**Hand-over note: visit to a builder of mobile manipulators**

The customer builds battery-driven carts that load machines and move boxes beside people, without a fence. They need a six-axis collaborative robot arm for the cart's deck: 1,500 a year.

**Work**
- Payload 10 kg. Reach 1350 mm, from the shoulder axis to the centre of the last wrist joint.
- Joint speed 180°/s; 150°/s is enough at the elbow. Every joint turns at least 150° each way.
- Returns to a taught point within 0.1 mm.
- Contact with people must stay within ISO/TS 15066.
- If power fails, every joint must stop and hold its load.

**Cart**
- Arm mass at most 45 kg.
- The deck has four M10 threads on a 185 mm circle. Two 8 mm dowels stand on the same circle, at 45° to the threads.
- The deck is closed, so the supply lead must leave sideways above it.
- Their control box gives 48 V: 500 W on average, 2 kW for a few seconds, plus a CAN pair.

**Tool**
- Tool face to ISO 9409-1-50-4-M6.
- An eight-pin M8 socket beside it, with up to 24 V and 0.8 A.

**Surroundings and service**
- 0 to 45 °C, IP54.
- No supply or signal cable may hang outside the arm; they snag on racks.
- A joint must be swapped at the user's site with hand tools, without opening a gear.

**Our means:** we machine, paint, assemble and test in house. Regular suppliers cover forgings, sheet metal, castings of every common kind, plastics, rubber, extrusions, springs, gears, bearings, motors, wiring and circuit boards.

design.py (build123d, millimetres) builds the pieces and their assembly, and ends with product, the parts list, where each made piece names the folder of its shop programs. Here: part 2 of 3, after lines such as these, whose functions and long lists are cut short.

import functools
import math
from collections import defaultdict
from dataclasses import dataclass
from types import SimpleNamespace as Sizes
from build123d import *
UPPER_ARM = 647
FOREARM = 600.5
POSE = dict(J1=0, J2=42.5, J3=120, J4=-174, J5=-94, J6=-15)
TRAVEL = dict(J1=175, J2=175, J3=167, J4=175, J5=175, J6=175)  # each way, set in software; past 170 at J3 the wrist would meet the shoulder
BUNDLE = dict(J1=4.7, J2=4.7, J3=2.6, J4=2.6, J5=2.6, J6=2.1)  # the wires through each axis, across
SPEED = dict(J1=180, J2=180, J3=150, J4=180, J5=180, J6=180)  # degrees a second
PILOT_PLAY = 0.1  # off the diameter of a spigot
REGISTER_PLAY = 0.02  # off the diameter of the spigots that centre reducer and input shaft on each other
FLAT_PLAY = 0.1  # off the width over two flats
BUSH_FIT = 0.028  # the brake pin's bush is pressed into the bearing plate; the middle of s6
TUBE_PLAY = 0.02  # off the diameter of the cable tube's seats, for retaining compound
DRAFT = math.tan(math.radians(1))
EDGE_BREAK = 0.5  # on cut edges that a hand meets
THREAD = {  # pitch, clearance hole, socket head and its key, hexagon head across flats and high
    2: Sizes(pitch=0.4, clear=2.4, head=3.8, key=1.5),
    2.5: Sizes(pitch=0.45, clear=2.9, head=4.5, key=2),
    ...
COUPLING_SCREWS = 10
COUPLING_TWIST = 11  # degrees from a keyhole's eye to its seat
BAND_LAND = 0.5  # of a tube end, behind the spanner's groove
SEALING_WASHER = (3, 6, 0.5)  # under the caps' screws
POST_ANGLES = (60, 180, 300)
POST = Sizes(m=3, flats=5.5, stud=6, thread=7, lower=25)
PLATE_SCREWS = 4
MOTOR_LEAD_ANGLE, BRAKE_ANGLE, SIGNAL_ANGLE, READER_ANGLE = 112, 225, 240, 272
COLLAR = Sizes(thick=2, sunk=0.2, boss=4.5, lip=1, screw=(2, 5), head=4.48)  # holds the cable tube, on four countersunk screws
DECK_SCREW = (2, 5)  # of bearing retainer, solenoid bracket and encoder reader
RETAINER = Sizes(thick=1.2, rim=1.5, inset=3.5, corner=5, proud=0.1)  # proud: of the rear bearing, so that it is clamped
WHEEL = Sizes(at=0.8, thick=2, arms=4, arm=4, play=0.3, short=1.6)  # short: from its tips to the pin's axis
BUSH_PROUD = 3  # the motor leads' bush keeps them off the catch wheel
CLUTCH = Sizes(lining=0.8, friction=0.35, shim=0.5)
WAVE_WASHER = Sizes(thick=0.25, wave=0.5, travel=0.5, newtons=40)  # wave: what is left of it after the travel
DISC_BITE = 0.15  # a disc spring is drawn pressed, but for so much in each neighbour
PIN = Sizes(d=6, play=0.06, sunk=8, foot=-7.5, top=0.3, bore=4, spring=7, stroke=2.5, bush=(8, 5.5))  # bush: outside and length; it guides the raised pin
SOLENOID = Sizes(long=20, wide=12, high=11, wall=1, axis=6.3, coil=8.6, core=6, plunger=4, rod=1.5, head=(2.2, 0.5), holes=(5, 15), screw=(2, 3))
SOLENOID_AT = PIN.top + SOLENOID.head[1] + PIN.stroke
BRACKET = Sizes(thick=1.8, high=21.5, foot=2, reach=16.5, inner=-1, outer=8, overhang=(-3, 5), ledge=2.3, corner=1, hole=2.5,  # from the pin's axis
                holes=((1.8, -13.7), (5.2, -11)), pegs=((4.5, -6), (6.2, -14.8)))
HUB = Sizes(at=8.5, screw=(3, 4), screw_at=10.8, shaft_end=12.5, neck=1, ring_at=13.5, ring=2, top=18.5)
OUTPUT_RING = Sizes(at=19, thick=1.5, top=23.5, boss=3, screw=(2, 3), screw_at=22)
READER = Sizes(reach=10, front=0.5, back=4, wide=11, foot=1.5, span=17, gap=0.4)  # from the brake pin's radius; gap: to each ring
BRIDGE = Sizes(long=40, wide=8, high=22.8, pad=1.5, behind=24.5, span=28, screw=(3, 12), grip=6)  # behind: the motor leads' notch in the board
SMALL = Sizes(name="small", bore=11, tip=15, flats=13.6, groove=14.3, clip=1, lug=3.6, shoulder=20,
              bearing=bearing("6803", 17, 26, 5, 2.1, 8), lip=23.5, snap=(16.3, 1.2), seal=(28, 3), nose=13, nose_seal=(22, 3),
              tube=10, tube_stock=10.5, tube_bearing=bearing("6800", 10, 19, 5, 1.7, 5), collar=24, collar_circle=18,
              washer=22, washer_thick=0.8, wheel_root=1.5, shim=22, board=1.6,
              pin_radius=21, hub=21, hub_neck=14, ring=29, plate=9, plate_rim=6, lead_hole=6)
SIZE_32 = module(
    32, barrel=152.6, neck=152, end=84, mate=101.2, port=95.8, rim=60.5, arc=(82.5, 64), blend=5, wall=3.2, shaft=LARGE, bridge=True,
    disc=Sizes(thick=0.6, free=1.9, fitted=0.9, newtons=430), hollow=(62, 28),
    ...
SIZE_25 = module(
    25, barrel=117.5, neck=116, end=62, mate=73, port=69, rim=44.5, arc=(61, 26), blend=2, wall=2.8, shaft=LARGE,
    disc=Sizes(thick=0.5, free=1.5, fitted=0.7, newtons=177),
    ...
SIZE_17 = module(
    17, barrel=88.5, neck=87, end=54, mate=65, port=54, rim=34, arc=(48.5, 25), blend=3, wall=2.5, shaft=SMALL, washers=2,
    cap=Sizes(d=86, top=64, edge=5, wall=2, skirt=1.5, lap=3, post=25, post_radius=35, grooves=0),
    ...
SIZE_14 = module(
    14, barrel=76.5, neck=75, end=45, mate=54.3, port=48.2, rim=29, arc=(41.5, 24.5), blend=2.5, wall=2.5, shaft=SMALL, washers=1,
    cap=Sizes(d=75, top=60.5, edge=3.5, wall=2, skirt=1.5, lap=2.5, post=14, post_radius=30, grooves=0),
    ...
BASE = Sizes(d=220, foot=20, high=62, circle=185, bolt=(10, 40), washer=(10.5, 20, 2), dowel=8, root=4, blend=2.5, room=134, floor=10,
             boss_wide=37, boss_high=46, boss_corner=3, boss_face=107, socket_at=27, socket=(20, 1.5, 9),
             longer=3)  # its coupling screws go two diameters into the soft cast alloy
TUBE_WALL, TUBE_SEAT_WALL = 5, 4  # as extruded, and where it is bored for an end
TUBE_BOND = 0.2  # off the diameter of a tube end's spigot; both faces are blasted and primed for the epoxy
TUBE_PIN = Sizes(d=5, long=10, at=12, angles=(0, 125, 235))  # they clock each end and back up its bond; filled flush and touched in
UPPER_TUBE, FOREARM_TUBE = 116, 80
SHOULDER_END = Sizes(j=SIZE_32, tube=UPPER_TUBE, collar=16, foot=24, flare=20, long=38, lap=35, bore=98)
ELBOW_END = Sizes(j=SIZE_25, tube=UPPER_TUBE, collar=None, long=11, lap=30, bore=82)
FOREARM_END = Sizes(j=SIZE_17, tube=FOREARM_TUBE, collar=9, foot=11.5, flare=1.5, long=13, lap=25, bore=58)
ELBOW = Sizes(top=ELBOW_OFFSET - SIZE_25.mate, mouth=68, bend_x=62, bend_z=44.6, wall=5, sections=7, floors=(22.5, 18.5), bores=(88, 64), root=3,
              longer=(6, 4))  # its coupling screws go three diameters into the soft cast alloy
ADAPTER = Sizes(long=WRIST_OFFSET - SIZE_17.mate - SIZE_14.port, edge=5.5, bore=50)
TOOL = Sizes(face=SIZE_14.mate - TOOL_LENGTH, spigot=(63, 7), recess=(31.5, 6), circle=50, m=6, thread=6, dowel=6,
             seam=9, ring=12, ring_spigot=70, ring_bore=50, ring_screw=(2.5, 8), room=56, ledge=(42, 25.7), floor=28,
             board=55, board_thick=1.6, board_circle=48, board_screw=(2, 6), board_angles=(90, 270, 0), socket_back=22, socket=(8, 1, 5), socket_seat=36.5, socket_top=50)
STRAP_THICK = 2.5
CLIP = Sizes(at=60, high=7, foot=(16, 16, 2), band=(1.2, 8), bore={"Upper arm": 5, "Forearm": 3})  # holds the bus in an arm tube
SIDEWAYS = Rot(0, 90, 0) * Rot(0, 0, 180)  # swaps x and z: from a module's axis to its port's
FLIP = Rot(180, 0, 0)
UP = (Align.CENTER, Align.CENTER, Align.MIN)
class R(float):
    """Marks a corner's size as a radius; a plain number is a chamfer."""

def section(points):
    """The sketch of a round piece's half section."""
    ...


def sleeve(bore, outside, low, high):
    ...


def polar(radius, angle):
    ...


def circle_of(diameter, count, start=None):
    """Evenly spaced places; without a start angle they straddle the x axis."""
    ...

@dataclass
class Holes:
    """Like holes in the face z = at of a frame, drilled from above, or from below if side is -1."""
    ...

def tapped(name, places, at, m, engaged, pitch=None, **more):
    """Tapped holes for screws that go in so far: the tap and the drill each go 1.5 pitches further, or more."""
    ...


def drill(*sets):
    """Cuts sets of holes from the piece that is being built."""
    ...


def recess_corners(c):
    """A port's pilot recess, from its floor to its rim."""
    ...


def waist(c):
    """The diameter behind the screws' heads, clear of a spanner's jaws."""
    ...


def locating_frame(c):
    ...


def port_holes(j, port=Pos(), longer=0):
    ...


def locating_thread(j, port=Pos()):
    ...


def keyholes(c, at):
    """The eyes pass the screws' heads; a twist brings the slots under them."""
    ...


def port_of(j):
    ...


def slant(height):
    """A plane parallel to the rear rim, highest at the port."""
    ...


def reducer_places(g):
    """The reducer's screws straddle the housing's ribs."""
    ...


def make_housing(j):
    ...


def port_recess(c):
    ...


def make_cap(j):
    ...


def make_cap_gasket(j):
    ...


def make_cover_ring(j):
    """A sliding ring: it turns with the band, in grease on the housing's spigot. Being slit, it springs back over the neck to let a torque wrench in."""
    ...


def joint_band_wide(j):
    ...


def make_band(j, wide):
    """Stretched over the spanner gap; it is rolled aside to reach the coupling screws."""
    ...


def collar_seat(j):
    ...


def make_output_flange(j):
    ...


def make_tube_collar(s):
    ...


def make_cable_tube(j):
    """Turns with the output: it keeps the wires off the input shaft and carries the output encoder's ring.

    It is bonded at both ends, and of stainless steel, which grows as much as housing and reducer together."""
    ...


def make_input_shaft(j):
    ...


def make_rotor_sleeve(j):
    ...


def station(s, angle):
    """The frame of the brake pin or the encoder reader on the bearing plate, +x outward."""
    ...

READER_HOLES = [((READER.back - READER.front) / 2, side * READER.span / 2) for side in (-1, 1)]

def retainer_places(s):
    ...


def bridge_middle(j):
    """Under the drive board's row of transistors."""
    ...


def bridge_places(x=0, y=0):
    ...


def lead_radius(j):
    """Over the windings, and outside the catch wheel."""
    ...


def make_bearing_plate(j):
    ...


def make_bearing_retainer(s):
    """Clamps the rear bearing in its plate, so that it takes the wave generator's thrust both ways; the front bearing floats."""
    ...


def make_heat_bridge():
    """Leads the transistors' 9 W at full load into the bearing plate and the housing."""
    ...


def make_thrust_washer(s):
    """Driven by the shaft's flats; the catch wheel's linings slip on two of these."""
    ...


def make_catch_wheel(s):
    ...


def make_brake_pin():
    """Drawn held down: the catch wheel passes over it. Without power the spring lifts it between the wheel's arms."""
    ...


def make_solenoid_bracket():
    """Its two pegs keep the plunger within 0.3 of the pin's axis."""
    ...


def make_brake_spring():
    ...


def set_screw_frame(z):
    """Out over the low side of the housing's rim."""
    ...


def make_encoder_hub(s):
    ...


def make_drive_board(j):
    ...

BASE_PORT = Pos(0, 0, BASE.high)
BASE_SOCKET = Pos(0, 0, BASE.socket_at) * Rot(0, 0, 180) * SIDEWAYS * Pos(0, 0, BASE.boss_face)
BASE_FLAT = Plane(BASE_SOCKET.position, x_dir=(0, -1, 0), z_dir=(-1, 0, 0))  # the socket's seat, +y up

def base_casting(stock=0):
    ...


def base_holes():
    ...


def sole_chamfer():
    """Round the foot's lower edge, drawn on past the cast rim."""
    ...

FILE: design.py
def flat_edges(grow=0):
    """The square edges of the socket's flat, clockwise: over the boss, and along the sole."""
    b = BASE
    low, high, sole = b.foot + b.blend + grow - b.socket_at, b.boss_high + grow - b.socket_at, -b.socket_at - grow
    root, top = (b.boss_wide / 2 + grow + side * 0.75 * DRAFT * (high - low) for side in (1, -1))
    with BuildLine(mode=Mode.PRIVATE) as over:
        FilletPolyline((-root, low), (-top, high), (top, high), (root, low), radius=b.boss_corner + grow)
    with BuildLine(mode=Mode.PRIVATE) as under:
        Line((b.boss_wide, sole), (-b.boss_wide, sole))
    return over.wire(), under.wire()


def make_base():
    with BuildPart() as base:
        add(base_casting())
        with Locations(BASE_PORT):
            add(port_recess(SIZE_32.coupling), mode=Mode.SUBTRACT)
        with Locations(BASE_SOCKET):  # flat for the socket
            Box(2 * BASE.high, 2 * BASE.boss_wide, 5, align=UP, mode=Mode.SUBTRACT)
        revolve(section([*sole_chamfer(), (BASE.d + 2, 0)]), Axis.Z, mode=Mode.SUBTRACT)
        for edge in (BASE_FLAT * wire for wire in flat_edges()):
            with BuildSketch(Plane(edge @ 0, x_dir=BASE_FLAT.z_dir, z_dir=edge % 0)):
                Rectangle(EDGE_BREAK * math.sqrt(2), 4 * EDGE_BREAK, rotation=-45)
            sweep(path=edge, mode=Mode.SUBTRACT)
        drill(*base_holes())
    return base.part


# ---------------------------------------------------------------- arm tubes and elbow
def tube_end_groove(e):
    """Diameter, from and to of the groove that the coupling screws' heads lie in."""
    c = e.j.coupling
    return waist(c), c.proud - c.sunk, c.gap - BAND_LAND


def tube_end_section(e):
    c, spigot = e.j.coupling, e.tube - 2 * TUBE_SEAT_WALL - TUBE_BOND
    pilot, end, hollow = c.pilot - PILOT_PLAY, e.long + e.lap, round(spigot) - 7
    flare = [(e.j.neck, e.collar, R(2)), (e.tube, e.foot, R(e.flare))] if e.collar else []
    step = [(hollow, e.long + 6), (e.bore, e.long + 2)] if hollow > e.bore else []
    return [(e.bore, -c.recess, 1), (pilot, -c.recess, 0.5), (pilot, c.gap), (e.j.neck, c.gap, 0.3), *flare, (e.tube, e.long), (spigot, e.long),
            (spigot, end, 1), (hollow, end, 0.5), *step]


def pin_holes(d, mouth):
    """The dowels' holes in a wall of that outside diameter. mouth: the frame of the tube's end face, +z into the tube."""
    return [Holes("dowel hole", [(0, 0)], d / 2, TUBE_PIN.d, TUBE_WALL + 1.5, frame=mouth * Pos(0, 0, TUBE_PIN.at) * Rot(0, 0, a) * SIDEWAYS, reamed=True) for a in TUBE_PIN.angles]


def tube_end_holes(e):
    return [locating_thread(e.j), *pin_holes(e.tube - 2 * TUBE_SEAT_WALL, Pos(0, 0, e.long))]


def make_tube_end(e):
    c = e.j.coupling
    floor, low, high = tube_end_groove(e)
    with BuildPart() as end:
        revolve(section(tube_end_section(e)), Axis.Z)
        revolve(section(sleeve(floor, e.j.neck, low, high)), Axis.Z, mode=Mode.SUBTRACT)
        extrude(keyholes(c, -c.recess), amount=c.recess + c.proud, mode=Mode.SUBTRACT)
        drill(*tube_end_holes(e))
    return end.part


# turn: of the second end against the first
UPPER_ARM_TUBE = Sizes(name="Upper arm", d=UPPER_TUBE, ends=(SHOULDER_END, ELBOW_END), turn=0, long=UPPER_ARM - SIZE_32.port - SHOULDER_END.long - SIZE_25.port - ELBOW_END.long)
LOWER_ARM_TUBE = Sizes(name="Forearm", d=FOREARM_TUBE, ends=(FOREARM_END, FOREARM_END), turn=-90, long=FOREARM - ELBOW.mouth - SIZE_17.port - 2 * FOREARM_END.long)


def arm_tube_section(t):
    seat, bore, (near, far) = t.d - 2 * TUBE_SEAT_WALL, t.d - 2 * TUBE_WALL, (e.lap + 1 for e in t.ends)
    return [(seat, 0, 0.5), (t.d, 0), (t.d, t.long), (seat, t.long, 0.5), (seat, t.long - far), (bore, t.long - far - 1), (bore, near + 1), (seat, near)]


def arm_tube_holes(t):
    return pin_holes(t.d, Pos()) + pin_holes(t.d, Pos(0, 0, t.long) * Rot(0, 0, t.turn) * FLIP)


def make_arm_tube(t):
    with BuildPart() as tube:
        revolve(section(arm_tube_section(t)), Axis.Z)
        drill(*arm_tube_holes(t))
    return tube.part


ELBOW_PORTS = ((SIZE_25, Pos(0, 0, ELBOW.top)), (SIZE_17, SIDEWAYS * Pos(0, 0, ELBOW.mouth) * Rot(0, 0, -90)))


def elbow_bend(wall):
    """Circles that fan round the inner corner and narrow from the joint to the forearm."""
    e, large, small = ELBOW, SIZE_25.neck / 2, SIZE_17.neck / 2
    with BuildPart() as bend:
        for k in range(e.sections):
            cos, sin = polar(1, 90 * k / (e.sections - 1))
            across = Vector(large * cos, 0, small * sin)
            with BuildSketch(Plane((e.bend_x * (1 - cos), 0, e.bend_z * (1 - sin)), x_dir=across, z_dir=(across.Z, 0, -across.X))):
                Circle(across.length - wall)
        loft()
    return bend.part


def elbow_skin(stock=0):
    e = ELBOW
    with BuildPart() as skin:
        add(elbow_bend(0))
        for (j, port), straight in zip(ELBOW_PORTS, (e.top - e.bend_z, e.mouth - e.bend_x)):
            with Locations(port * Pos(0, 0, -straight)):
                Cylinder(j.neck / 2, straight + stock, align=UP)
    return skin.part


def elbow_room(past=1):
    """The cored hollow, with a screw flange left at each mouth"""
    e = ELBOW
    with BuildPart() as room:
        add(elbow_bend(e.wall))
        for (_, port), floor in zip(ELBOW_PORTS, e.floors):
            split(bisect_by=Plane(port).offset(-floor), keep=Keep.BOTTOM)
        fillet(room.faces().filter_by(GeomType.PLANE).edges().filter_by(GeomType.LINE, reverse=True), e.root)
        for (_, port), floor, bore in zip(ELBOW_PORTS, e.floors, e.bores):
            with Locations(port * Pos(0, 0, -floor - 1)):
                Cylinder(bore / 2, floor + 1 + past, align=UP)
    return room.part


def make_elbow():
    with BuildPart() as elbow:
        add(elbow_skin())
        add(elbow_room(), mode=Mode.SUBTRACT)
        for (j, port), longer in zip(ELBOW_PORTS, ELBOW.longer):
            with Locations(port):
                add(port_recess(j.coupling), mode=Mode.SUBTRACT)
            drill(*port_holes(j, port, longer + j.coupling.sunk))
    return elbow.part


# ---------------------------------------------------------------- wrist adapter and tool end
def wrist_adapter_section():
    a, large, small = ADAPTER, SIZE_17.coupling, SIZE_14.coupling
    face, spigot = -a.long - small.recess, small.pilot - PILOT_PLAY
    return [(a.bore, face, 1), (spigot, face, 0.5), (spigot, 0.2 - a.long), (SIZE_17.neck, 0.2 - a.long, R(a.edge)), (SIZE_17.neck, 0),
            *recess_corners(large)[::-1], (a.bore, -large.recess, 1)]


def wrist_adapter_holes():
    small = SIZE_14.coupling
    screw = THREAD[small.screw[0]]
    return [Holes("screw holes", circle_of(small.circle, COUPLING_SCREWS), -SIZE_17.coupling.recess, screw.clear, ADAPTER.long + 0.3,
                  counterbore=(screw.head + 0.5, ADAPTER.long - small.recess - small.proud)),
            *port_holes(SIZE_17), locating_thread(SIZE_14, Pos(0, 0, -ADAPTER.long))]


def make_wrist_adapter():
    with BuildPart() as adapter:
        revolve(section(wrist_adapter_section()), Axis.Z)
        drill(*wrist_adapter_holes())
    return adapter.part


TOOL_RING_GRIP = 3.3
TOOL_RING_PLACES = [p for p in circle_of(SIZE_14.coupling.circle, COUPLING_SCREWS, 0) if p[0] > 1 - SIZE_14.coupling.circle / 2]  # none over the socket
TOOL_SOCKET = Pos(0, 0, TOOL.face + TOOL.socket_back) * Rot(0, 0, 180) * SIDEWAYS * Pos(0, 0, TOOL.socket_seat)


def tool_ring_section():
    t, j = TOOL, SIZE_14
    spigot = t.ring_spigot - PILOT_PLAY
    return [(t.ring_bore, -t.ring, 0.5), (spigot, -t.ring, 0.4), (spigot, 0.1 - t.seam), (j.neck, 0.1 - t.seam, 0.3), (j.neck, 0),
            *recess_corners(j.coupling)[::-1], (t.ring_bore, -j.coupling.recess, 0.5)]


def tool_ring_holes():
    screw, thick = THREAD[TOOL.ring_screw[0]], TOOL.ring - SIZE_14.coupling.recess
    threads, locating = port_holes(SIZE_14)
    return [Holes("screw holes", TOOL_RING_PLACES, -SIZE_14.coupling.recess, screw.clear, thick + 0.3, counterbore=(screw.head + 0.5, thick - TOOL_RING_GRIP)),
            tapped(threads.name, threads.places, threads.at, threads.thread[0], thick + 0.3), locating]


def make_tool_ring():
    with BuildPart() as ring:
        revolve(section(tool_ring_section()), Axis.Z)
        drill(*tool_ring_holes())
    return ring.part


def tool_flange_section():
    t, body = TOOL, SIZE_14.neck
    (spigot, proud), (recess, deep), (ledge, down) = t.spigot, t.recess, t.ledge
    return [(0, t.face + deep), (recess, t.face + deep), (recess, t.face, 0.5), (spigot, t.face, 0.8), (spigot, t.face + proud), (body, t.face + proud, 1),
            (body, -t.seam, 0.3), (t.ring_spigot, -t.seam, 0.3), (t.ring_spigot, -t.ring), (t.room, -t.ring, 0.3), (t.room, -down), (ledge, -down),
            (ledge, -t.floor), (0, -t.floor)]


def tool_board_places():
    return [polar(TOOL.board_circle / 2, a) for a in TOOL.board_angles]


def tool_flange_holes():
    t, (m, pitch, long) = TOOL, TOOL.socket
    return [Holes("tool threads", circle_of(t.circle, 4), t.face, t.m - THREAD[t.m].pitch, t.thread + 3, side=-1, thread=(t.m, THREAD[t.m].pitch, t.thread + 1), countersink=t.m + 2 * EDGE_BREAK),
            Holes("dowel hole", [(-t.circle / 2, 0)], t.face, t.dowel, t.thread, side=-1, countersink=t.dowel + 2 * EDGE_BREAK, flat=True, reamed=True),
            tapped("ring threads", TOOL_RING_PLACES, -t.ring, t.ring_screw[0], t.ring_screw[1] - TOOL_RING_GRIP),
            tapped("board threads", tool_board_places(), -t.ledge[1], t.board_screw[0], t.board_screw[1] - TOOL.board_thick),
            tapped("socket thread", [(0, 0)], 0, m, long, pitch, frame=TOOL_SOCKET, deep=t.socket_seat - t.room / 2 + 1)]


def make_tool_flange():
    with BuildPart() as flange:
        revolve(section(tool_flange_section()), Axis.Z)
        with Locations(TOOL_SOCKET):  # spot face for the socket
            Cylinder(5.5, 2, align=UP, mode=Mode.SUBTRACT)
        drill(*tool_flange_holes())
    return flange.part


def make_tool_board():
    with BuildPart() as board:
        with BuildSketch():
            Circle(TOOL.board / 2)
            with Locations(*tool_board_places()):
                Circle(1.1, mode=Mode.SUBTRACT)
        extrude(amount=TOOL.board_thick)
    return board.part


# ---------------------------------------------------------------- bought: reducer and motor
def raceway(g, play):
    """The crossed rollers' track, from the reducer's rear toward its front."""
    middle, d = (g.proud + g.long) / 2 - 1, g.spline + play
    return [(d, middle + g.roller), (d + 2 * g.roller, middle), (d, middle - g.roller)]


def make_flexspline(g):
    """The hat-shaped flexspline with the outer ring of the crossed roller bearing: the reducer's fixed part."""
    with BuildPart() as fixed:
        revolve(section([(g.pitch, 0.5), (g.pitch + 1, 0.5), (g.pitch + 1, g.long - 1.2), (g.spline + 0.1, g.long - 1.2), *raceway(g, 0.1), (g.spline + 0.1, g.proud),
                         (g.d - REGISTER_PLAY, g.proud, 0.4), (g.d - REGISTER_PLAY, g.long, 0.5), (g.spline + 2, g.long), (g.spline + 2, g.long - 0.6), (g.pitch, g.long - 0.6)]), Axis.Z)
        drill(Holes("screw holes", reducer_places(g), g.long, THREAD[g.screw[0]].clear, g.long))
    return fixed.part


def spline_thread(g):
    return g.out_screw[1] - g.grip + 1.5


def make_circular_spline(g):
    """The circular spline with the bearing's inner ring and rollers: the reducer's output."""
    with BuildPart() as output:
        revolve(section([(g.pitch + 1.2, 0), (g.spline, 0, 0.4), *raceway(g, 0)[::-1], (g.spline, g.long - 3), (g.pitch + 3, g.long - 3),
                         (g.pitch + 3, g.teeth), (g.pitch + 1.2, g.teeth)]), Axis.Z)
        drill(Holes("threads", circle_of(g.out_circle, g.out_count), 0, g.out_screw[0], spline_thread(g), side=-1, flat=True))
    return output.part


def make_wave_generator(j):
    g, s = j.gear, j.shaft
    front, back, hub = j.wave_at - g.at, j.wave_end - g.at, s.tip + 2 * s.lug + 2
    with BuildPart() as cam:
        revolve(section([(0, front), (hub, front), (hub, 0.8), (g.pitch - 0.1, 0.8, 0.3), (g.pitch - 0.1, g.teeth + 0.8, 0.3), (hub, g.teeth + 0.8), (hub, back),
                         (s.tip + 0.6, back), (s.tip + 0.6, back - 0.8), (0, back - 0.8)]), Axis.Z)
        with BuildSketch():
            Circle(s.tip / 2)
            Rectangle(s.flats, s.tip + 1, mode=Mode.INTERSECT)
        extrude(amount=back, mode=Mode.SUBTRACT)
    return cam.part


def make_stator(m):
    with BuildPart() as stack:
        with BuildSketch():
            Circle(m.d / 2)
            Circle(m.gap / 2, mode=Mode.SUBTRACT)
            with PolarLocations(m.gap / 2, m.slots):
                Rectangle(2.4, 1.2, mode=Mode.SUBTRACT)
        extrude(amount=m.stack)
    return stack.part


def make_windings(m):
    with BuildPart() as windings:
        with BuildSketch(Plane.XY.offset(-m.winding), Plane.XY.offset(m.stack)):
            Circle(m.d / 2 - m.rim)
            Circle(m.gap / 2 + 1.3, mode=Mode.SUBTRACT)
        extrude(amount=m.winding)
        ends = windings.edges().filter_by(GeomType.CIRCLE).group_by(Axis.Z)
        chamfer(ends[0] + ends[-1], 0.3 * m.winding)
        with Locations((0, 0, -m.winding), (0, 0, m.stack + m.winding)):
            with PolarLocations((m.d + m.gap) / 4, m.slots, MOTOR_LEAD_ANGLE + 180 / m.slots):
                Box((m.d - m.gap) / 2, 1, 1.5 * m.winding, mode=Mode.SUBTRACT)
    return windings.part


def make_rotor(m):
    with BuildPart() as rotor:
        with BuildSketch(Plane.XY.offset(-1)):
            Circle(m.gap / 2 - 0.6)
            Circle(m.bore / 2, mode=Mode.SUBTRACT)
            with PolarLocations(m.gap / 2 - 0.6, m.poles):
                Rectangle(4, 0.5, mode=Mode.SUBTRACT)
        extrude(amount=m.stack + 2)
    return rotor.part


# ---------------------------------------------------------------- bought: brake and encoders
SOLENOID_BASE = Pos(0, -SOLENOID.axis) * Rot(90, 0, 0)  # +z out of the face that seats on the bracket, +y up
SOLENOID_PLACES = [(0, z) for z in SOLENOID.holes]


def make_solenoid():
    """The open frame with its fixed core."""
    s = SOLENOID
    with BuildPart() as frame:
        with BuildSketch(Plane.YZ):
            with Locations((-s.axis, 0)):
                Rectangle(s.high, s.long, align=Align.MIN)
            with Locations((s.wall - s.axis, s.wall)):
                Rectangle(s.high, s.long - 2 * s.wall, align=Align.MIN, mode=Mode.SUBTRACT)
        extrude(amount=s.wide / 2, both=True)
        Cylinder(s.plunger / 2, s.core, align=UP)
        drill(Holes("guide", [(0, 0)], s.long, s.rod + 0.1, s.long, counterbore=(s.plunger + 0.1, s.long - s.core)),
              Holes("threads", SOLENOID_PLACES, 0, s.screw[0], s.wall, frame=SOLENOID_BASE))
    return frame.part


def make_solenoid_coil():
    s = SOLENOID
    with BuildPart() as coil:
        revolve(section(sleeve(s.plunger + 0.1, s.coil, s.wall, s.long - s.wall)), Axis.Z)
    return coil.part


def make_plunger():
    """Drawn closed on the core; the head of its rod ends the stroke."""
    s, (head, thick) = SOLENOID, SOLENOID.head
    with BuildPart() as plunger:
        revolve(section([(0, -PIN.stroke - thick), (head, -PIN.stroke - thick), (head, -PIN.stroke), (s.rod, -PIN.stroke), (s.rod, s.core),
                         (s.plunger, s.core), (s.plunger, s.long + 0.5, 0.3), (0, s.long + 0.5)]), Axis.Z)
    return plunger.part


def make_encoder_reader():
    """Its tongue lies between the two rings, with a sensor on each face."""
    r, low, high = READER, HUB.ring_at + HUB.ring + READER.gap, OUTPUT_RING.at - READER.gap
    with BuildPart() as reader:
        with BuildSketch():
            with Locations((READER_HOLES[0][0], 0)):
                SlotCenterToCenter(r.span, r.front + r.back, rotation=90)
            with Locations(*READER_HOLES):
                Circle(1.1, mode=Mode.SUBTRACT)
        extrude(amount=r.foot)
        with BuildSketch(Plane.XZ):
            Polygon((-r.front, 0), (r.back, 0), (r.back, high), (-r.reach, high), (-r.reach, low), (-r.front, low), align=None)
        extrude(amount=r.wide / 2, both=True)
    return reader.part


def make_output_ring(s):
    o, boss = OUTPUT_RING, s.tube + 2 * OUTPUT_RING.boss
    with BuildPart() as ring:
        revolve(section([(s.tube, o.at, 0.3), (s.ring, o.at), (s.ring, o.at + o.thick), (boss, o.at + o.thick), (boss, o.top, 0.3), (s.tube, o.top)]), Axis.Z)
        drill(Holes("thread", [(0, 0)], boss / 2, o.screw[0], o.boss + 1, frame=set_screw_frame(o.screw_at)))
    return ring.part


# ---------------------------------------------------------------- bought: sockets and standard parts
def make_base_socket():
    m, _, long = BASE.socket
    with BuildPart() as socket:
        revolve(section([(0, -long), (m, -long, 0.8), (m, 0), (30, 0), (30, 3, 0.5), (26, 3), (26, 14, 0.5), (20, 14), (20, 4), (0, 4)]), Axis.Z)
    return socket.part


def make_base_plug():
    with BuildPart() as plug:
        revolve(section([(0, 4), (19.9, 4), (19.9, 14.2), (26, 14.2), (26, 4), (34, 4, 1), (34, 16, 1), (25, 16), (25, 40), (20, 46), (20, 58, 1), (0, 58)]), Axis.Z)
        with Locations((0, 0, 10)):
            with PolarLocations(17.4, 20):  # flutes on the coupling nut
                Cylinder(1.2, 12, mode=Mode.SUBTRACT)
    return plug.part


def make_tool_socket():
    m, _, long = TOOL.socket
    with BuildPart() as socket:
        revolve(section([(0, -long), (m, -long, 0.5), (m, 0), (10, 0), (10, 2.5), (m, 2.5), (m, 10, 0.5), (5.5, 10), (5.5, 4), (0, 4)]), Axis.Z)
    return socket.part


def make_socket_cap():
    top, m = TOOL.socket_top - TOOL.socket_seat, TOOL.socket[0]
    with BuildPart() as cap:
        revolve(section([(m, 3), (10.5, 3, 0.4), (10.5, top, 1), (0, top), (0, 10), (m, 10)]), Axis.Z)
        with Locations((0, 0, 8)):
            with PolarLocations(5.3, 24):  # knurl
                Box(0.5, 0.5, 12, rotation=(0, 0, 45), mode=Mode.SUBTRACT)
    return cap.part


def make_cable_clip(tube, bore):
    """Round the bundle's axis; its foot lies on the tube's wall, toward -x."""
    (wide, long, thick), (band, band_wide), inside = CLIP.foot, CLIP.band, tube / 2 - TUBE_WALL
    with BuildPart() as clip:
        with BuildSketch():
            with Locations((inside - CLIP.high, 0)):
                Circle(inside)
                Circle(inside - thick, mode=Mode.SUBTRACT)
            Rectangle(3 * CLIP.high, wide, mode=Mode.INTERSECT)
        extrude(amount=long / 2, both=True)
        with BuildSketch():
            Circle(bore / 2 + band)
            Rectangle(CLIP.high - 1, bore, align=(Align.MAX, Align.CENTER))
            Circle(bore / 2, mode=Mode.SUBTRACT)
        extrude(amount=band_wide / 2, both=True)
    return clip.part


def make_grommet(hole, bore):
    """Sits in the tube collar's mouth and grips the four bus wires."""
    with BuildPart() as grommet:
        revolve(section([(bore, -1.5, 0.5), (hole + 3, -1.5, R(1)), (hole + 3, 0), (hole + 0.2, 0), (hole + 0.2, 5, 0.6), (bore, 5, 0.5)]), Axis.Z)
    return grommet.part


def make_board_grommet(hole, bore, thick):
    """Grips the bus wires in the drive board, so that their twist doesn't reach terminal and plug."""
    with BuildPart() as grommet:
        revolve(section([(bore, -0.8, 0.3), (hole + 2, -0.8, 0.3), (hole + 2, 0), (hole + 0.4, 0), (hole + 0.4, thick), (hole + 2, thick),
                         (hole + 2, thick + 0.8, 0.3), (bore, thick + 0.8, 0.3)]), Axis.Z)
    return grommet.part


def make_strap(d, wide, tail):
    with BuildPart() as loop:
        with BuildSketch():
            Circle(d / 2 + STRAP_THICK)
            if tail:
                with Locations((d / 2, 0)):
                    Rectangle(STRAP_THICK, tail, align=Align.MIN)
            Circle(d / 2, mode=Mode.SUBTRACT)
        extrude(amount=wide)
    return loop.part


def make_thermal_pad():
    with BuildPart() as pad:
        Box(BRIDGE.long, BRIDGE.wide, BRIDGE.pad, align=UP)
    return pad.part


def make_ring(bore, outside, high):
    with BuildPart() as ring:
        revolve(section([(*corner, min(0.3, high / 4, (outside - bore) / 8)) for corner in sleeve(bore, outside, 0, high)]), Axis.Z)
    return ring.part


def ball_track(b, play=0):
    with BuildSketch(Plane.XZ, mode=Mode.PRIVATE) as track:
        with Locations(((b.bore + b.outside) / 4, b.wide / 2)):
            Circle(0.13 * (b.outside - b.bore) + play)
    return track.sketch


def make_inner_ring(b):
    """A ball bearing's inner ring, with the balls as one ring."""
    with BuildPart() as ring:
        add(make_ring(b.bore, b.land, b.wide))
        revolve(ball_track(b), Axis.Z)
    return ring.part


def make_outer_ring(b):
    with BuildPart() as ring:
        add(make_ring(b.land + 0.2, b.outside, b.wide))
        revolve(ball_track(b, 0.04), Axis.Z, mode=Mode.SUBTRACT)
    return ring.part


def make_shaft_seal(shaft, d, wide):
    """Its lip looks toward the grease, at -z."""
    with BuildPart() as seal:
        revolve(section([(shaft, 0.3), (shaft + 1.2, 0.3), (shaft + 2.6, wide - 1), (d - 1.6, wide - 1), (d - 1.6, 0), (d, 0), (d, wide, 0.3), (shaft + 1.4, wide), (shaft, 1)]), Axis.Z)
    return seal.part


def make_o_ring(bore, cord):
    with BuildPart() as ring:
        Torus((bore + cord) / 2, cord / 2)
    return ring.part


def make_wave_washer(bore, outside, thick, high):
    """Three waves, at their free height."""
    wave = (high - thick) / 2
    rims = [Edge.make_spline([(*polar(d / 2, a), wave + wave * math.cos(math.radians(3 * a))) for a in range(0, 360, 10)], periodic=True) for d in (bore, outside)]
    with BuildPart() as washer:
        extrude(Face.make_surface_from_curves(*rims), amount=thick, dir=(0, 0, 1))
    return washer.part


def make_disc_spring(bore, outside, thick, high):
    with BuildPart() as spring:
        revolve(section([(bore, high - thick), (outside, 0), (outside, thick), (bore, high)]), Axis.Z)
    return spring.part


def make_snap_ring(s):
    groove, thick = s.snap
    with BuildPart() as ring:
        revolve(section(sleeve(groove, s.bearing.land - 0.2, 0, thick)), Axis.Z, 345)
    return ring.part


def make_circlip(s):
    inner = s.groove / 2
    with BuildPart() as clip:
        with BuildSketch():
            with Locations((0, 0.12 * s.lug)):
                Circle(inner + 0.5 * s.lug)
            Rectangle(2.8 * s.lug, inner + s.lug, align=(Align.CENTER, Align.MAX))
            Circle(inner + s.lug, mode=Mode.INTERSECT)
            Circle(inner, mode=Mode.SUBTRACT)
            Rectangle(0.9 * s.lug, inner + 2 * s.lug, align=(Align.CENTER, Align.MAX), mode=Mode.SUBTRACT)
            with Locations(*[(side * 0.92 * s.lug, -inner - 0.33 * s.lug) for side in (-1, 1)]):
                Circle(0.22 * s.lug, mode=Mode.SUBTRACT)
        extrude(amount=s.clip)
    return clip.part


def shank(m, long):
    return [(0, -long), (m, -long, 0.12 * m), (m, 0)]


def make_cap_screw(m, long):
    t = THREAD[m]
    with BuildPart() as screw:
        revolve(section([*shank(m, long), (t.head, 0), (t.head, m, 0.1 * m), (0, m)]), Axis.Z)
        with BuildSketch(Plane.XY.offset(m)):
            RegularPolygon(t.key / 2, 6, major_radius=False)
        extrude(amount=-0.55 * m, mode=Mode.SUBTRACT)
    return screw.part


def make_countersunk_screw(m, long, head):
    with BuildPart() as screw:
        revolve(section([*shank(m, long)[:2], (m, (m - head) / 2), (head, 0), (0, 0)]), Axis.Z)
        with BuildSketch():
            RegularPolygon(0.325 * m, 6, major_radius=False)
        extrude(amount=-0.4 * m, mode=Mode.SUBTRACT)
    return screw.part


def make_set_screw(m, long):
    with BuildPart() as screw:
        revolve(section([*shank(m, long), (0, 0)]), Axis.Z)
        with BuildSketch():
            RegularPolygon(m / 4, 6, major_radius=False)
        extrude(amount=-0.55 * m, mode=Mode.SUBTRACT)
    return screw.part


def make_dowel(d, long):
    with BuildPart() as dowel:
        revolve(section([(0, 0), (d, 0, 0.1 * d), (d, long, 0.1 * d), (0, long)]), Axis.Z)
    return dowel.part


def make_hexagon_screw(m, long, washer):
    t, (d, thick) = THREAD[m], washer
    with BuildPart() as screw:
        revolve(section([*shank(m, long - thick), (d, 0), (d, thick), (0, thick)]), Axis.Z)
        with BuildSketch(Plane.XY.offset(thick)):
            RegularPolygon(t.flats / 2, 6, major_radius=False)
        extrude(amount=t.high)
    return screw.part


def make_post(long):
    with BuildPart() as post:
        revolve(section([*shank(POST.m, POST.stud), (0, 0)]), Axis.Z)
        with BuildSketch():
            RegularPolygon(POST.flats / 2, 6, major_radius=False, rotation=30)
        extrude(amount=long)
        drill(Holes("thread", [(0, 0)], long, POST.m, POST.thread, flat=True))
    return post.part


# ---------------------------------------------------------------- parts list and build
ORANGE, BLACK_PAINT, ANODISED = "#e8711f paint", "black paint", "#1d1d20 anodised"
WROUGHT, DIE_CAST, GRAVITY_CAST = "aluminium 6061-T6", "aluminium A380", "aluminium A356"
SHAFT_STEEL = "steel C45"  # also for what is bonded to the shafts, so that it grows alike
LINKS = ("base", "shoulder", "upper arm", "forearm", "wrist 1", "wrist 2", "tool")
pieces, makers, places = {}, {}, defaultdict(list)
bodies = defaultdict(list, {link: [] for link in LINKS})
joins, joints, couples, drives, springs, stops, followers = [], [], [], [], [], [], []


def piece(name, maker, *sizes, **spec):
    pieces[name], makers[name] = spec, functools.partial(maker, *sizes)
    return name


def made(name, material, finish, maker, *sizes):
    return piece(name, maker, *sizes, folder=name.lower().replace(" ", "_"), material=material, finish=finish)


def cap_screw(size, lock):
    name = "M{}x{}".format(*size)
    return piece(f"Cap screw {name}, {lock}", make_cap_screw, *size, bought=f"ISO4762 {name}", finish="blackened steel")


def thread(male, d, pitch, start, end):
    return {"male": male, "d": d, "pitch": pitch, "from": list(start), "to": list(end)}


def post(long):
    pitch = THREAD[POST.m].pitch
    return piece(f"Post M3x{long}", make_post, long, bought=f"male-female hexagon standoff M3 x {long} + 6, 5.5 across flats, brass", material="brass", finish="nickel",
                 grams=round(0.22 * long, 1), threads=[thread(True, POST.m, pitch, (0, 0, 0), (0, 0, -POST.stud)), thread(False, POST.m, pitch, (0, 0, long), (0, 0, long - POST.thread))])


def put(name, place, body):
    places[name].append(place)
    bodies[body].append(f"{name}-{len(places[name])}")
    return bodies[body][-1]


def copies(name):
    shape = makers[name]()
    return [place * shape for place in places[name]]


def point(frame, x=0, y=0, z=0):
    return [round(v, 4) for v in (frame * Pos(x, y, z)).position]


def way(frame, x=0, y=0, z=1):
    return [round(v, 7) for v in (frame * Pos(x, y, z)).position - frame.position]


def step(what, frame, side=1, travel=40):
    return {"put": what if isinstance(what, list) else [what], "from": way(frame, z=side), "travel": travel}


def screws(size, frame, spots, at, body, side=1, lock="thread lock"):
    """The step that puts a set of cap screws, their heads bearing on z = at."""
    return step([put(cap_screw(size, lock), frame * Pos(x, y, at) * (Pos() if side > 0 else FLIP), body) for x, y in spots], frame, side, 100)


def set_screw(size, frame, tip, body):
    """The step that puts a set screw, its tip on z = tip."""
    name = "M{}x{}".format(*size)
    screw = put(piece(f"Set screw {name}, thread lock", make_set_screw, *size, bought=f"ISO4026 {name}", finish="blackened steel"), frame * Pos(0, 0, tip + size[1]), body)
    return {"put": [screw], "path": [way(frame, z=10), way(frame, 70, z=0)]}


def ball_bearing(b, place, inner_body, outer_body):
    spec = dict(b.spec, material="bearing steel", finish="ground steel")
    return [put(piece(f"Bearing {b.name} inner ring", make_inner_ring, b, **spec), place, inner_body),
            put(piece(f"Bearing {b.name} outer ring", make_outer_ring, b, **spec), place, outer_body)]


def shaft_seal(name, *sizes):
    return piece(name, make_shaft_seal, *sizes, bought="shaft seal {} x {} x {}, NBR, without garter".format(*sizes), material="rubber NBR", finish="black rubber")


def coupling_screws(j, port, body, longer=0, sunk=0):
    """The step that stands ten hexagon screws in a port. They are tightened to 9 kN (M6; 8 in the base), 4.5 (M4) or 2.2 (M3)."""
    c = j.coupling
    m, long = c.screw[0], c.screw[1] + longer
    name = f"M{m}x{long}"
    # The washer spreads the head's load over the keyhole's slot
    screw = piece(f"Coupling screw {name}, thread lock", make_hexagon_screw, m, long, c.washer, material="steel", finish="blackened steel",
                  bought=f"hexagon screw {name}, class 10.9, with captive small washer, to ISO 10644",
                  threads=[thread(True, m, THREAD[m].pitch, (0, 0, 0), (0, 0, round(c.washer[1] - long, 1)))])
    return step([put(screw, port * Pos(x, y, c.proud - sunk), body) for x, y in circle_of(c.circle, COUPLING_SCREWS)], port)


def couple(group, j, port, body, side):
    """The steps that twist a group home and lock it. side 1: it brings the flange; -1: it brings the port."""
    # The screws stand half a turn loose for the twist. An open-ended torque wrench tightens them, with band and cover ring pushed back on the neck
    twist = {"at": point(port), "axis": way(port), "angle": side * COUPLING_TWIST}
    return [dict(step("@" + group, port, side, 60), turn=twist),
            screws(j.coupling.locating, port * locating_frame(j.coupling), [(0, 0)], j.neck / 2 + (0.2 if body == "base" else 0), body)]


def plate_group(u, rear):
    """The bearing plate with its bearing, retainer, lead bush, brake bush and heat bridge."""
    j, s, frame = u.j, u.j.shaft, u.frame
    u.plate = put(made(f"Bearing plate {j.size}", WROUGHT, "aluminium", make_bearing_plate, j), frame, u.case)
    retainer = put(made(f"Bearing retainer {s.name}", "stainless steel 304", "steel", make_bearing_retainer, s), frame * Pos(0, 0, j.rear - RETAINER.thick), u.case)
    short = lead_radius(j) + s.lead_hole / 2 > j.motor.d / 2  # there it stands on the housing
    long = (s.plate_rim if short else s.plate) + BUSH_PROUD
    bush = put(piece(f"Motor lead bush {s.name}" + ", short" * short, make_ring, s.lead_hole - 0.8, s.lead_hole + 0.2, long, bought=f"insulating bush for a hole of {s.lead_hole}, {long} long",
                     material="silicone", finish="black rubber"), u.deck * Pos(*polar(lead_radius(j), MOTOR_LEAD_ANGLE), BUSH_PROUD - long), u.case)
    guide = put(made("Brake bush", "stainless steel 420", "bright steel", make_ring, PIN.d, PIN.bush[0] + BUSH_FIT, PIN.bush[1]), u.deck * station(s, BRAKE_ANGLE) * Pos(0, 0, -PIN.bush[1]), u.case)
    joins.extend([[bush, u.plate, "press"], [guide, u.plate, "press"]])
    steps = [{"put": [u.plate]}, step(bush, frame), step(guide, frame), step(rear, frame, -1), step(retainer, frame, -1), screws(DECK_SCREW, frame, retainer_places(s), j.rear - RETAINER.thick, u.case, -1)]
    if j.bridge:
        b, place = BRIDGE, u.deck * Pos(*bridge_middle(j))
        bridge = put(made("Heat bridge", WROUGHT, "aluminium", make_heat_bridge), place, u.case)
        pad = put(piece("Thermal pad", make_thermal_pad, bought=f"self-adhesive insulating thermal pad {b.long} x {b.wide} x {b.pad}, 3 W/(m K)", material="silicone", finish="grey rubber"),
                  place * Pos(0, 0, b.high), u.case)
        joins.append([pad, bridge, "glue"])
        steps += [step(bridge, frame), screws(b.screw, place, bridge_places(), -b.grip, u.case, -1), step(pad, frame)]
    return {"group": f"{u.name} plate", "steps": steps}


def fit_motor(u):
    """Stator and seal, and then the shaft with its rotor, bearings, bearing plate, catch wheel and encoder hub as one cartridge."""
    j, m, s, frame = u.j, u.j.motor, u.j.shaft, u.frame
    at = lambda z: frame * Pos(0, 0, z)
    motor = f"frameless torque motor {m.d} x {m.stack}, bore {m.bore}, {m.torque} N m, wound for 3100 rpm at 48 V, with thermistor"
    u.stator = put(piece(f"Motor stator {j.size}", make_stator, m, bought=motor, material="laminated silicon steel", finish="steel", grams=m.grams[0]), at(m.at), u.case)
    u.windings = put(piece(f"Motor windings {j.size}", make_windings, m, bought=motor, material="copper, potted", finish="copper", grams=m.grams[1]), at(m.at), u.case)
    u.magnets = put(piece(f"Motor rotor {j.size}", make_rotor, m, bought=motor, material="steel ring with neodymium magnets", finish="nickel", grams=m.grams[2]), at(m.at), u.rotor)
    u.shaft = put(made(f"Input shaft {j.size}", SHAFT_STEEL, "blackened steel", make_input_shaft, j), frame, u.rotor)
    seal = put(shaft_seal(f"Shaft seal {s.name}", s.bearing.bore, *s.seal), at(j.seat), u.case)
    front, rear = (ball_bearing(s.bearing, at(z), u.rotor, u.case) for z in (j.bearing_at, j.rear))
    snap = put(piece(f"Snap ring {s.bearing.bore}", make_snap_ring, s, bought="shaft snap ring {} x {}, groove {}".format(s.bearing.bore, *s.snap[::-1]),
                     material="spring steel", finish="blackened spring steel", flexible=True), at(j.rear + s.bearing.wide), u.rotor)
    joins.extend([[u.stator, u.housing, "glue"], [seal, u.housing, "press"], [front[0], u.shaft, "press"], [rear[0], u.shaft, "press"], [snap, u.shaft, "snap"]])
    if j.sleeve:
        carrier = put(made(f"Rotor sleeve {j.size}", SHAFT_STEEL, "blackened steel", make_rotor_sleeve, j), frame, u.rotor)
        joins.extend([[u.magnets, carrier, "glue"], [carrier, u.shaft, "glue"]])
        rotor = [{"group": f"{u.name} magnets", "steps": [{"put": [carrier]}, step(u.magnets, frame, -1, 70)]}, step(f"@{u.name} magnets", frame, 1, 110)]
    else:
        joins.append([u.magnets, u.shaft, "glue"])
        rotor = [step(u.magnets, frame, 1, 70)]
    return [step([u.stator, u.windings], frame, 1, 150), step(seal, frame, -1, 50),
            {"group": f"{u.name} shaft", "steps": [{"put": [u.shaft]}, *rotor, step(front, frame, -1, 70), plate_group(u, rear), step(f"@{u.name} plate", frame, 1, 60), step(snap, frame, 1, 60),
                                                   *fit_clutch(u), *fit_encoder_hub(u)]},
            step(f"@{u.name} shaft", frame, 1, 200),
            screws(j.plate.screw, frame, circle_of(j.plate.circle, PLATE_SCREWS), j.deck, u.case)]


def circlip(u, z):
    s = u.j.shaft
    clip = put(piece(f"Circlip {s.tip}", make_circlip, s, bought=f"shaft circlip DIN 471 {s.tip} x {s.clip}, groove {s.groove} x {s.clip + 0.1:.1f}",
                     material="spring steel", finish="blackened spring steel", flexible=True), u.frame * Pos(0, 0, z), u.rotor)
    joins.append([clip, u.shaft, "snap"])
    return clip

def fit_output(u):
    """Reducer, cover ring and band, output flange with its two seals, and cable tube."""
    j, g, s, c, frame, out = u.j, u.j.gear, u.j.shaft, u.j.coupling, u.frame, u.output
    unit = dict(bought=f"strain wave reducer, hollow unit {j.size}, {g.ratio} to 1, {g.rated} N m, high-torque hat type with crossed roller bearing", material="alloy steel")
    m, spots = g.out_screw[0], circle_of(g.out_circle, g.out_count)
    fixed = put(piece(f"Reducer flexspline {j.size}", make_flexspline, g, **unit, finish="grey steel", grams=g.grams[0]), frame * Pos(0, 0, g.at), u.case)
    u.spline = put(piece(f"Reducer circular spline {j.size}", make_circular_spline, g, **unit, finish="bright steel", grams=g.grams[1],
                         threads=[thread(False, m, THREAD[m].pitch, (x, y, 0), (x, y, spline_thread(g))) for x, y in spots]), out * Pos(0, 0, g.at), u.link)
    u.wave = put(piece(f"Reducer wave generator {j.size}", make_wave_generator, j, **unit, finish="bright steel", grams=g.grams[2]), frame * Pos(0, 0, g.at), u.rotor)
    ring = put(made(f"Cover ring {j.size}", "acetal (POM)", "black plastic", make_cover_ring, j), frame * Pos(0, 0, -j.end), u.link)
    band = put(made(f"Joint band {j.size}", "rubber NBR", "black rubber", make_band, j, joint_band_wide(j)), out * Pos(0, 0, -j.mate), u.link)
    o_ring = put(piece(f"O-ring {j.size}", make_o_ring, *g.o_ring, bought="ORING {}x{}".format(*g.o_ring), material="rubber NBR"), out * Pos(0, 0, g.at - 0.4 * g.o_ring[1]), u.link)
    flange = put(made(f"Output flange {j.size}", WROUGHT, ANODISED, make_output_flange, j), out, u.link)
    seal = put(shaft_seal(f"Nose seal {s.name}", s.nose, *s.nose_seal), out * Pos(0, 0, j.relief) * FLIP, u.link)  # keeps the grease out of the hollow shaft, and so off the brake
    u.collar = put(made(f"Tube collar {s.name}", WROUGHT, "aluminium", make_tube_collar, s), out * Pos(0, 0, collar_seat(j)), u.link)
    u.tube = put(made(f"Cable tube {j.size}", "stainless steel 304", "steel", make_cable_tube, j), out, u.link)
    grip = s.tube - 2, BUNDLE[u.name]
    u.grommet = put(piece("Grommet {} x {}".format(*grip), make_grommet, *grip, bought="slit cable grommet for a hole of {}, bore {}".format(*grip), material="silicone", finish="black rubber"),
                    out * Pos(0, 0, collar_seat(j) - COLLAR.thick), u.link)
    name = "M{}x{}".format(*COLLAR.screw)
    screw = piece(f"Countersunk screw {name}, thread lock", make_countersunk_screw, *COLLAR.screw, COLLAR.head, bought=f"ISO10642 {name}", finish="zinc steel")
    collar_screws = [put(screw, out * Pos(x, y, collar_seat(j) - COLLAR.thick) * FLIP, u.link) for x, y in circle_of(s.collar_circle, 4)]
    # Removable retaining compound takes up the play of the wave generator's flats. Flange sealant under the reducer keeps the grease in
    joins.extend([[u.wave, u.shaft, "glue"], [u.tube, u.collar, "glue"], [u.steady, u.tube, "glue"],
                  [seal, flange, "press"], [band, flange, "press"], [band, ring, "press"], [u.grommet, u.collar, "press"]])
    return [step([fixed, u.spline, u.wave], frame, -1, 60), screws(g.screw, frame, reducer_places(g), g.at + g.proud, u.case, -1),
            step(circlip(u, j.wave_at - s.clip), frame, -1), step(ring, frame, -1),
            {"group": f"{u.name} flange", "steps": [{"put": [flange]}, step(seal, frame), step(o_ring, frame), step(band, frame)]}, step(f"@{u.name} flange", frame, -1),
            screws(g.out_screw, out, spots, g.at - g.grip, u.link, -1),
            {"group": f"{u.name} tube", "steps": [{"put": [u.collar]}, step(u.tube, frame)]}, step(f"@{u.name} tube", frame, -1, 180),
            step(collar_screws, frame, -1, 100), step(u.grommet, frame, -1)]


def clutch_springs(u):
    j, d, w = u.j, u.j.disc, WAVE_WASHER
    bore, outside, seat = j.shaft.tip + 0.3, j.shaft.washer, u.deck * Pos(0, 0, j.clutch_top)
    if d:
        disc = piece(f"Brake disc spring {j.size}", make_disc_spring, bore, outside, d.thick, d.fitted + 2 * DISC_BITE, material="spring steel", finish="bright steel", flexible=True,
                     bought=f"disc spring for slip clutches {outside} x {bore} x {d.thick}, {d.free} high when free, {d.newtons} N at {d.fitted}")
        return [put(disc, seat * Pos(0, 0, -DISC_BITE), u.rotor)]
    fitted = w.thick + w.wave
    washer = piece(f"Brake wave washer {j.shaft.name}", make_wave_washer, bore, outside, w.thick, fitted + w.travel, material="spring steel", finish="bright steel", flexible=True,
                   bought=f"wave spring washer {bore} x {outside} x {w.thick}, {fitted + w.travel:g} high when free, {w.newtons} N at {fitted:g}")
    return [put(washer, seat * Pos(0, 0, k * w.thick - w.travel / 2), u.rotor) for k in range(j.washers)]  # half the travel lies in each neighbour


def fit_clutch(u):
    """The catch wheel is held by friction, so that it slips for a moment when the pin stops it at speed."""
    s, c, deck, slip = u.j.shaft, CLUTCH, u.deck, f"{u.name} catch wheel"
    at = lambda z: deck * Pos(0, 0, z)
    wheel = put(made(f"Brake catch wheel {s.name}", "stainless steel 420", "steel", make_catch_wheel, s), at(WHEEL.at) * Rot(0, 0, BRAKE_ANGLE + 180 / WHEEL.arms), slip)
    lining = piece(f"Brake lining {s.name}", make_ring, s.tip + 0.5, s.washer, c.lining, material="phenolic laminate", finish="dark grey",
                   bought=f"friction washer {s.tip + 0.5} x {s.washer} x {c.lining}, resin-bonded lining, friction {c.friction} dry")
    linings = [put(lining, at(z), slip) for z in (WHEEL.at - c.lining, WHEEL.at + WHEEL.thick)]
    lower, upper = (put(made(f"Brake thrust washer {s.name}", "stainless steel 420", "steel", make_thrust_washer, s), at(z), u.rotor) for z in (u.j.clutch_at, u.j.clutch_top - s.washer_thick))
    shim = put(piece(f"Shim {s.tip}", make_ring, s.tip + 0.1, s.shim, c.shim, bought=f"shim ring DIN 988 {s.tip} x {s.shim} x {c.shim}", material="steel", finish="bright steel"),
               at(u.j.shim_at), u.rotor)  # picked in steps of 0.05 to set the slip torque
    joins.extend([one, wheel, "glue"] for one in linings)
    joints.append({"name": slip, "type": "hinge", "on": u.rotor, "moves": slip, "at": point(deck, z=WHEEL.at), "axis": way(deck), "holds_by": [upper, linings[1]]})
    return [{"group": slip, "steps": [{"put": [wheel]}, step(linings[0], deck, -1), step(linings[1], deck)]},
            *[step(copy, deck, 1, 70) for copy in (lower, "@" + slip, upper, *clutch_springs(u), shim, circlip(u, u.j.deck + u.j.shim_at + c.shim))]]


def fit_brake(u):
    """A pin lock. The solenoid is screwed to its bracket on the bench, and presses the pin into its guide as it is set down."""
    s, deck, body, pusher = SOLENOID, u.deck, f"{u.name} brake pin", f"{u.name} plunger"
    guide = deck * station(u.j.shaft, BRAKE_ANGLE)
    place, m = guide * Pos(0, 0, SOLENOID_AT), s.screw[0]
    spring = put(made("Brake spring", "spring steel", "steel", make_brake_spring), guide * Pos(0, 0, -PIN.sunk), u.case)
    pin = put(made("Brake pin", "stainless steel 420", "bright steel", make_brake_pin), guide, body)
    bracket = put(made("Solenoid bracket", DIE_CAST, "aluminium", make_solenoid_bracket), guide, u.case)
    # At 100 C it pulls in with over 1 N on its pulse of twice the rated volts, and holds with 1 N on 0.75 W
    unit = dict(bought=f"push solenoid 24 V, 3 W at 25% duty and 0.75 W without end, frame {s.long} x {s.wide} x {s.high}, stroke {PIN.stroke}, 0.6 N open and 4 N closed")
    frame = put(piece("Brake solenoid", make_solenoid, **unit, material="zinc steel", finish="zinc steel", grams=4.5,
                      threads=[thread(False, m, THREAD[m].pitch, (0, -s.axis, z), (0, s.wall - s.axis, z)) for z in s.holes]), place, u.case)
    u.coil = put(piece("Brake solenoid coil", make_solenoid_coil, **unit, material="copper wire", finish="black tape", grams=5.7), place, u.case)
    plunger = put(piece("Brake solenoid plunger", make_plunger, **unit, material="nickel-plated steel", finish="steel", grams=1.6), place, pusher)
    slide = {"type": "slide", "on": u.case, "at": point(guide), "axis": way(guide), "range": [0, PIN.stroke]}
    # Drawn under power: only the coil's pull holds the plunger down, and without it the spring raises the pin
    joints.extend([dict(slide, name=pusher, moves=pusher, holds_by=[frame, plunger]), dict(slide, name=body, moves=body)])
    stops.extend({"joint": pusher, "at": end, "between": [plunger, frame]} for end in slide["range"])
    followers.append({"joint": body, "between": [pin, plunger], "toward": 1})
    springs.append({"copy": spring, "from": [u.case, point(guide, z=-PIN.sunk)], "to": [body, point(guide, z=PIN.spring - PIN.sunk)]})
    base = place * SOLENOID_BASE
    return [{"group": f"{u.name} solenoid", "steps": [{"put": [bracket]}, step([frame, u.coil, plunger], base, -1), screws(s.screw, base, SOLENOID_PLACES, BRACKET.thick, u.case)]},
            *[step(copy, deck, 1, 70) for copy in (spring, pin, f"@{u.name} solenoid")], screws(DECK_SCREW, guide, BRACKET.holes, BRACKET.foot, u.case)]


def fit_encoder_hub(u):
    """The cable tube's bearing is pressed into the loose hub. The hub is pressed on while the shaft stands with its nose on the anvil,
    so that no force passes through balls. The brittle ring is bonded on last."""
    s, deck = u.j.shaft, u.deck
    hub = put(made(f"Encoder hub {s.name}", SHAFT_STEEL, "blackened steel", make_encoder_hub, s), deck, u.rotor)
    ring = put(piece(f"Motor encoder ring {s.name}", make_ring, s.hub, s.ring, HUB.ring, bought=f"absolute magnetic encoder ring {s.ring} x {s.hub} x {HUB.ring}, axial code track",
                     material="ferrite on steel", finish="dark grey"), deck * Pos(0, 0, HUB.ring_at), u.rotor)
    u.steady, outer = ball_bearing(s.tube_bearing, deck * Pos(0, 0, HUB.shaft_end + HUB.neck), u.link, u.rotor)
    joins.extend([[hub, u.shaft, "press"], [ring, hub, "glue"], [outer, hub, "press"]])
    return [{"group": f"{u.name} hub", "steps": [{"put": [hub]}, step([u.steady, outer], deck)]}, step(f"@{u.name} hub", deck),
            set_screw(HUB.screw, deck * set_screw_frame(HUB.screw_at), (s.flats - FLAT_PLAY) / 2, u.rotor), step(ring, deck)]


def fit_encoders(u):
    """Both are absolute, so the drive knows rotor and joint at power-up. The output ring is set to its gap on a feeler.

    The cable tube is bonded in its bearing as it is slid in: nothing has play, and the run-out that is left is calibrated out."""
    s, o, deck, stand = u.j.shaft, OUTPUT_RING, u.deck, u.deck * station(u.j.shaft, READER_ANGLE)
    output = put(piece(f"Output encoder ring {s.name}", make_output_ring, s, material="ferrite on steel", finish="dark grey",
                       bought=f"absolute magnetic encoder ring {s.ring} on a hub of bore {s.tube}, axial code track",
                       threads=[thread(False, o.screw[0], THREAD[o.screw[0]].pitch, (-s.tube / 2 - o.boss, 0, o.screw_at), (-s.tube / 2, 0, o.screw_at))]), deck, u.link)
    u.reader = put(piece("Motor encoder reader", make_encoder_reader, bought="absolute magnetic encoder reader for two rings, 17 bits each, SPI, 3.3 V, with leads",
                         material="PBT", finish="black plastic", grams=3), stand, u.case)
    return [step(u.reader, deck, 1, 70), screws(DECK_SCREW, stand, READER_HOLES, READER.foot, u.case),
            step(output, deck, 1, 70), set_screw(o.screw, deck * set_screw_frame(o.screw_at), (s.tube - TUBE_PLAY) / 2, u.link)]


def fit_board(u):
    j = u.j
    posts = lambda long, z: step([put(post(long), u.frame * Rot(0, 0, a) * Pos(j.cap.post_radius, 0, z), u.case) for a in POST_ANGLES], u.frame, 1, 70)
    lower = posts(POST.lower, j.deck)
    u.board = put(made(f"Drive board {j.size}", "FR4", "green", make_drive_board, j), u.frame * Pos(0, 0, j.board), u.case)
    grip = j.shaft.tube - 1, BUNDLE[u.name], j.shaft.board
    u.relief = put(piece("Board grommet {} x {}".format(*grip), make_board_grommet, *grip, bought="slit cable grommet for a hole of {}, bore {}, groove {}".format(*grip),
                         material="silicone", finish="black rubber"), u.frame * Pos(0, 0, j.board), u.case)
    joins.append([u.relief, u.board, "snap"])
    return [lower, step(u.board, u.frame), step(u.relief, u.frame), posts(j.cap.post, j.board + j.shaft.board)]


def fit_cap(u):
    j = u.j
    # The gasket's foam is closed-cell EPDM
    gasket = put(made(f"Cap gasket {j.size}", "foam", "black rubber", make_cap_gasket, j), u.frame * slant(j.rim + j.cap.lap).location, u.case)
    cap = put(made(f"Cap {j.size}", "PC-ABS", "#232426 plastic", make_cap, j), u.frame, u.case)
    washer = piece("Sealing washer", make_ring, *SEALING_WASHER, bought="sealing washer {} x {} x {}, nylon".format(*SEALING_WASHER), material="PA6", finish="black plastic")
    spots, floor = [polar(j.cap.post_radius, a) for a in POST_ANGLES], j.post_top + j.cap.wall
    return [step(gasket, u.frame, 1, 70), step(cap, u.frame, 1, 70), step([put(washer, u.frame * Pos(x, y, floor), u.case) for x, y in spots], u.frame),
            screws((POST.m, 8), u.frame, spots, floor + SEALING_WASHER[2], u.case, lock="nylon patch")]


def joint_module(name, j, frame, output, case, link, port_screws=True):
    """One module, built aside. case: the body of its housing; link: the body of its output flange."""
    u = Sizes(name=name, j=j, frame=frame, output=output, case=case, link=link, rotor=f"{name} rotor", deck=frame * Pos(0, 0, j.deck), port=frame * port_of(j))
    u.housing = put(made(f"Housing {j.size}", DIE_CAST, ORANGE, make_housing, j), frame, case)
    steps = [{"put": [u.housing]}, *fit_motor(u), *fit_output(u), *fit_brake(u), *fit_encoders(u), *fit_board(u)]
    u.group = {"group": name, "steps": steps + ([coupling_screws(j, u.port, case, sunk=j.coupling.sunk)] if port_screws else [])}
    inner, outer = sorted((case, link), key=LINKS.index)
    sense = -1 if j.shaft is SMALL else 1
    joints.extend([{"name": name, "type": "hinge", "on": inner, "moves": outer, "at": point(frame, z=j.gear.at + j.gear.long / 2), "axis": way(frame, z=sense),
                    "range": [-TRAVEL[name] - POSE[name], TRAVEL[name] - POSE[name]]},
                   {"name": u.rotor, "type": "hinge", "on": case, "moves": u.rotor, "at": point(frame), "axis": way(frame, z=sense if outer == link else -sense)}])
    couples.append({"follows": u.rotor, "drive": name, "ratio": j.gear.ratio + 1, "between": [u.wave, u.spline], "unit": True})
    # Rated: the reducer's torque for its full life at speed. At full reach and load J2 and J3 pass it, but stay under
    # their reducers' limits for lasting load, 281 and 140 N m. J5 carries 10 kg at the flange's face; the controller
    # lowers the load as its centre moves out, to 5 kg at 100 mm
    drives.append({"joint": name, "by": [u.stator, u.magnets], "rated": j.gear.rated, "peak": j.gear.peak, "speed": SPEED[name], "brake": True})
    return u


def clip_place(port, d):
    return port * Pos(CLIP.high + TUBE_WALL - d / 2, 0, CLIP.at)


def arm_tube(t, ends, body):
    """The group of a tube, its cable clip, its two bonded and dowelled ends and their bands. ends: (name, port) each."""
    (_, start), (_, far) = ends
    name, bore, p = t.name, CLIP.bore[t.name], TUBE_PIN
    tube = put(made(f"{name} tube", "aluminium 6063-T6", ORANGE, make_arm_tube, t), start * Pos(0, 0, t.ends[0].long), body)
    clip = put(piece(f"{name} cable clip", make_cable_clip, t.d, bore, bought=f"self-adhesive latching cable clip for a bundle of {bore}", material="PA6", finish="black plastic"),
               clip_place(far, t.d), body)
    dowel = piece("Tube dowel", make_dowel, p.d, p.long, bought=f"ISO2338 {p.d}x{p.long}", finish=ORANGE)
    joins.append([clip, tube, "glue"])
    steps = [{"put": [tube]}, step(clip, far, -1, 120)]
    for e, (title, port) in zip(t.ends, ends):
        end = put(made(title, WROUGHT, ORANGE, make_tube_end, e), port, body)
        band = put(made(f"Tube band {e.j.size}", "rubber NBR", "black rubber", make_band, e.j, e.j.coupling.gap), port, body)
        joins.extend([[end, tube, "glue"], [band, end, "press"]])  # the band is stretched on
        steps += [step(end, port, -1, 60), step(band, port, -1)]
        for hole in pin_holes(t.d, port * Pos(0, 0, e.long)):
            pin = put(dowel, hole.frame * Pos(0, 0, hole.at - p.long), body)
            joins.append([pin, end, "press"])
            steps.append(step(pin, hole.frame))
    return {"group": name, "steps": steps}


def strap(name, finish, tube, d, wide, place, body, tail=0):
    """A hook-and-loop strap that holds a tool's hose to the arm."""
    copy = put(piece(name, make_strap, d, wide, tail, bought=f"hook-and-loop strap, {wide} wide", material="fabric", finish=finish), place, body)
    joins.append([copy, tube, "tie"])  # it closes on its own hooks
    return {"put": [copy], "in_place": "wound"}
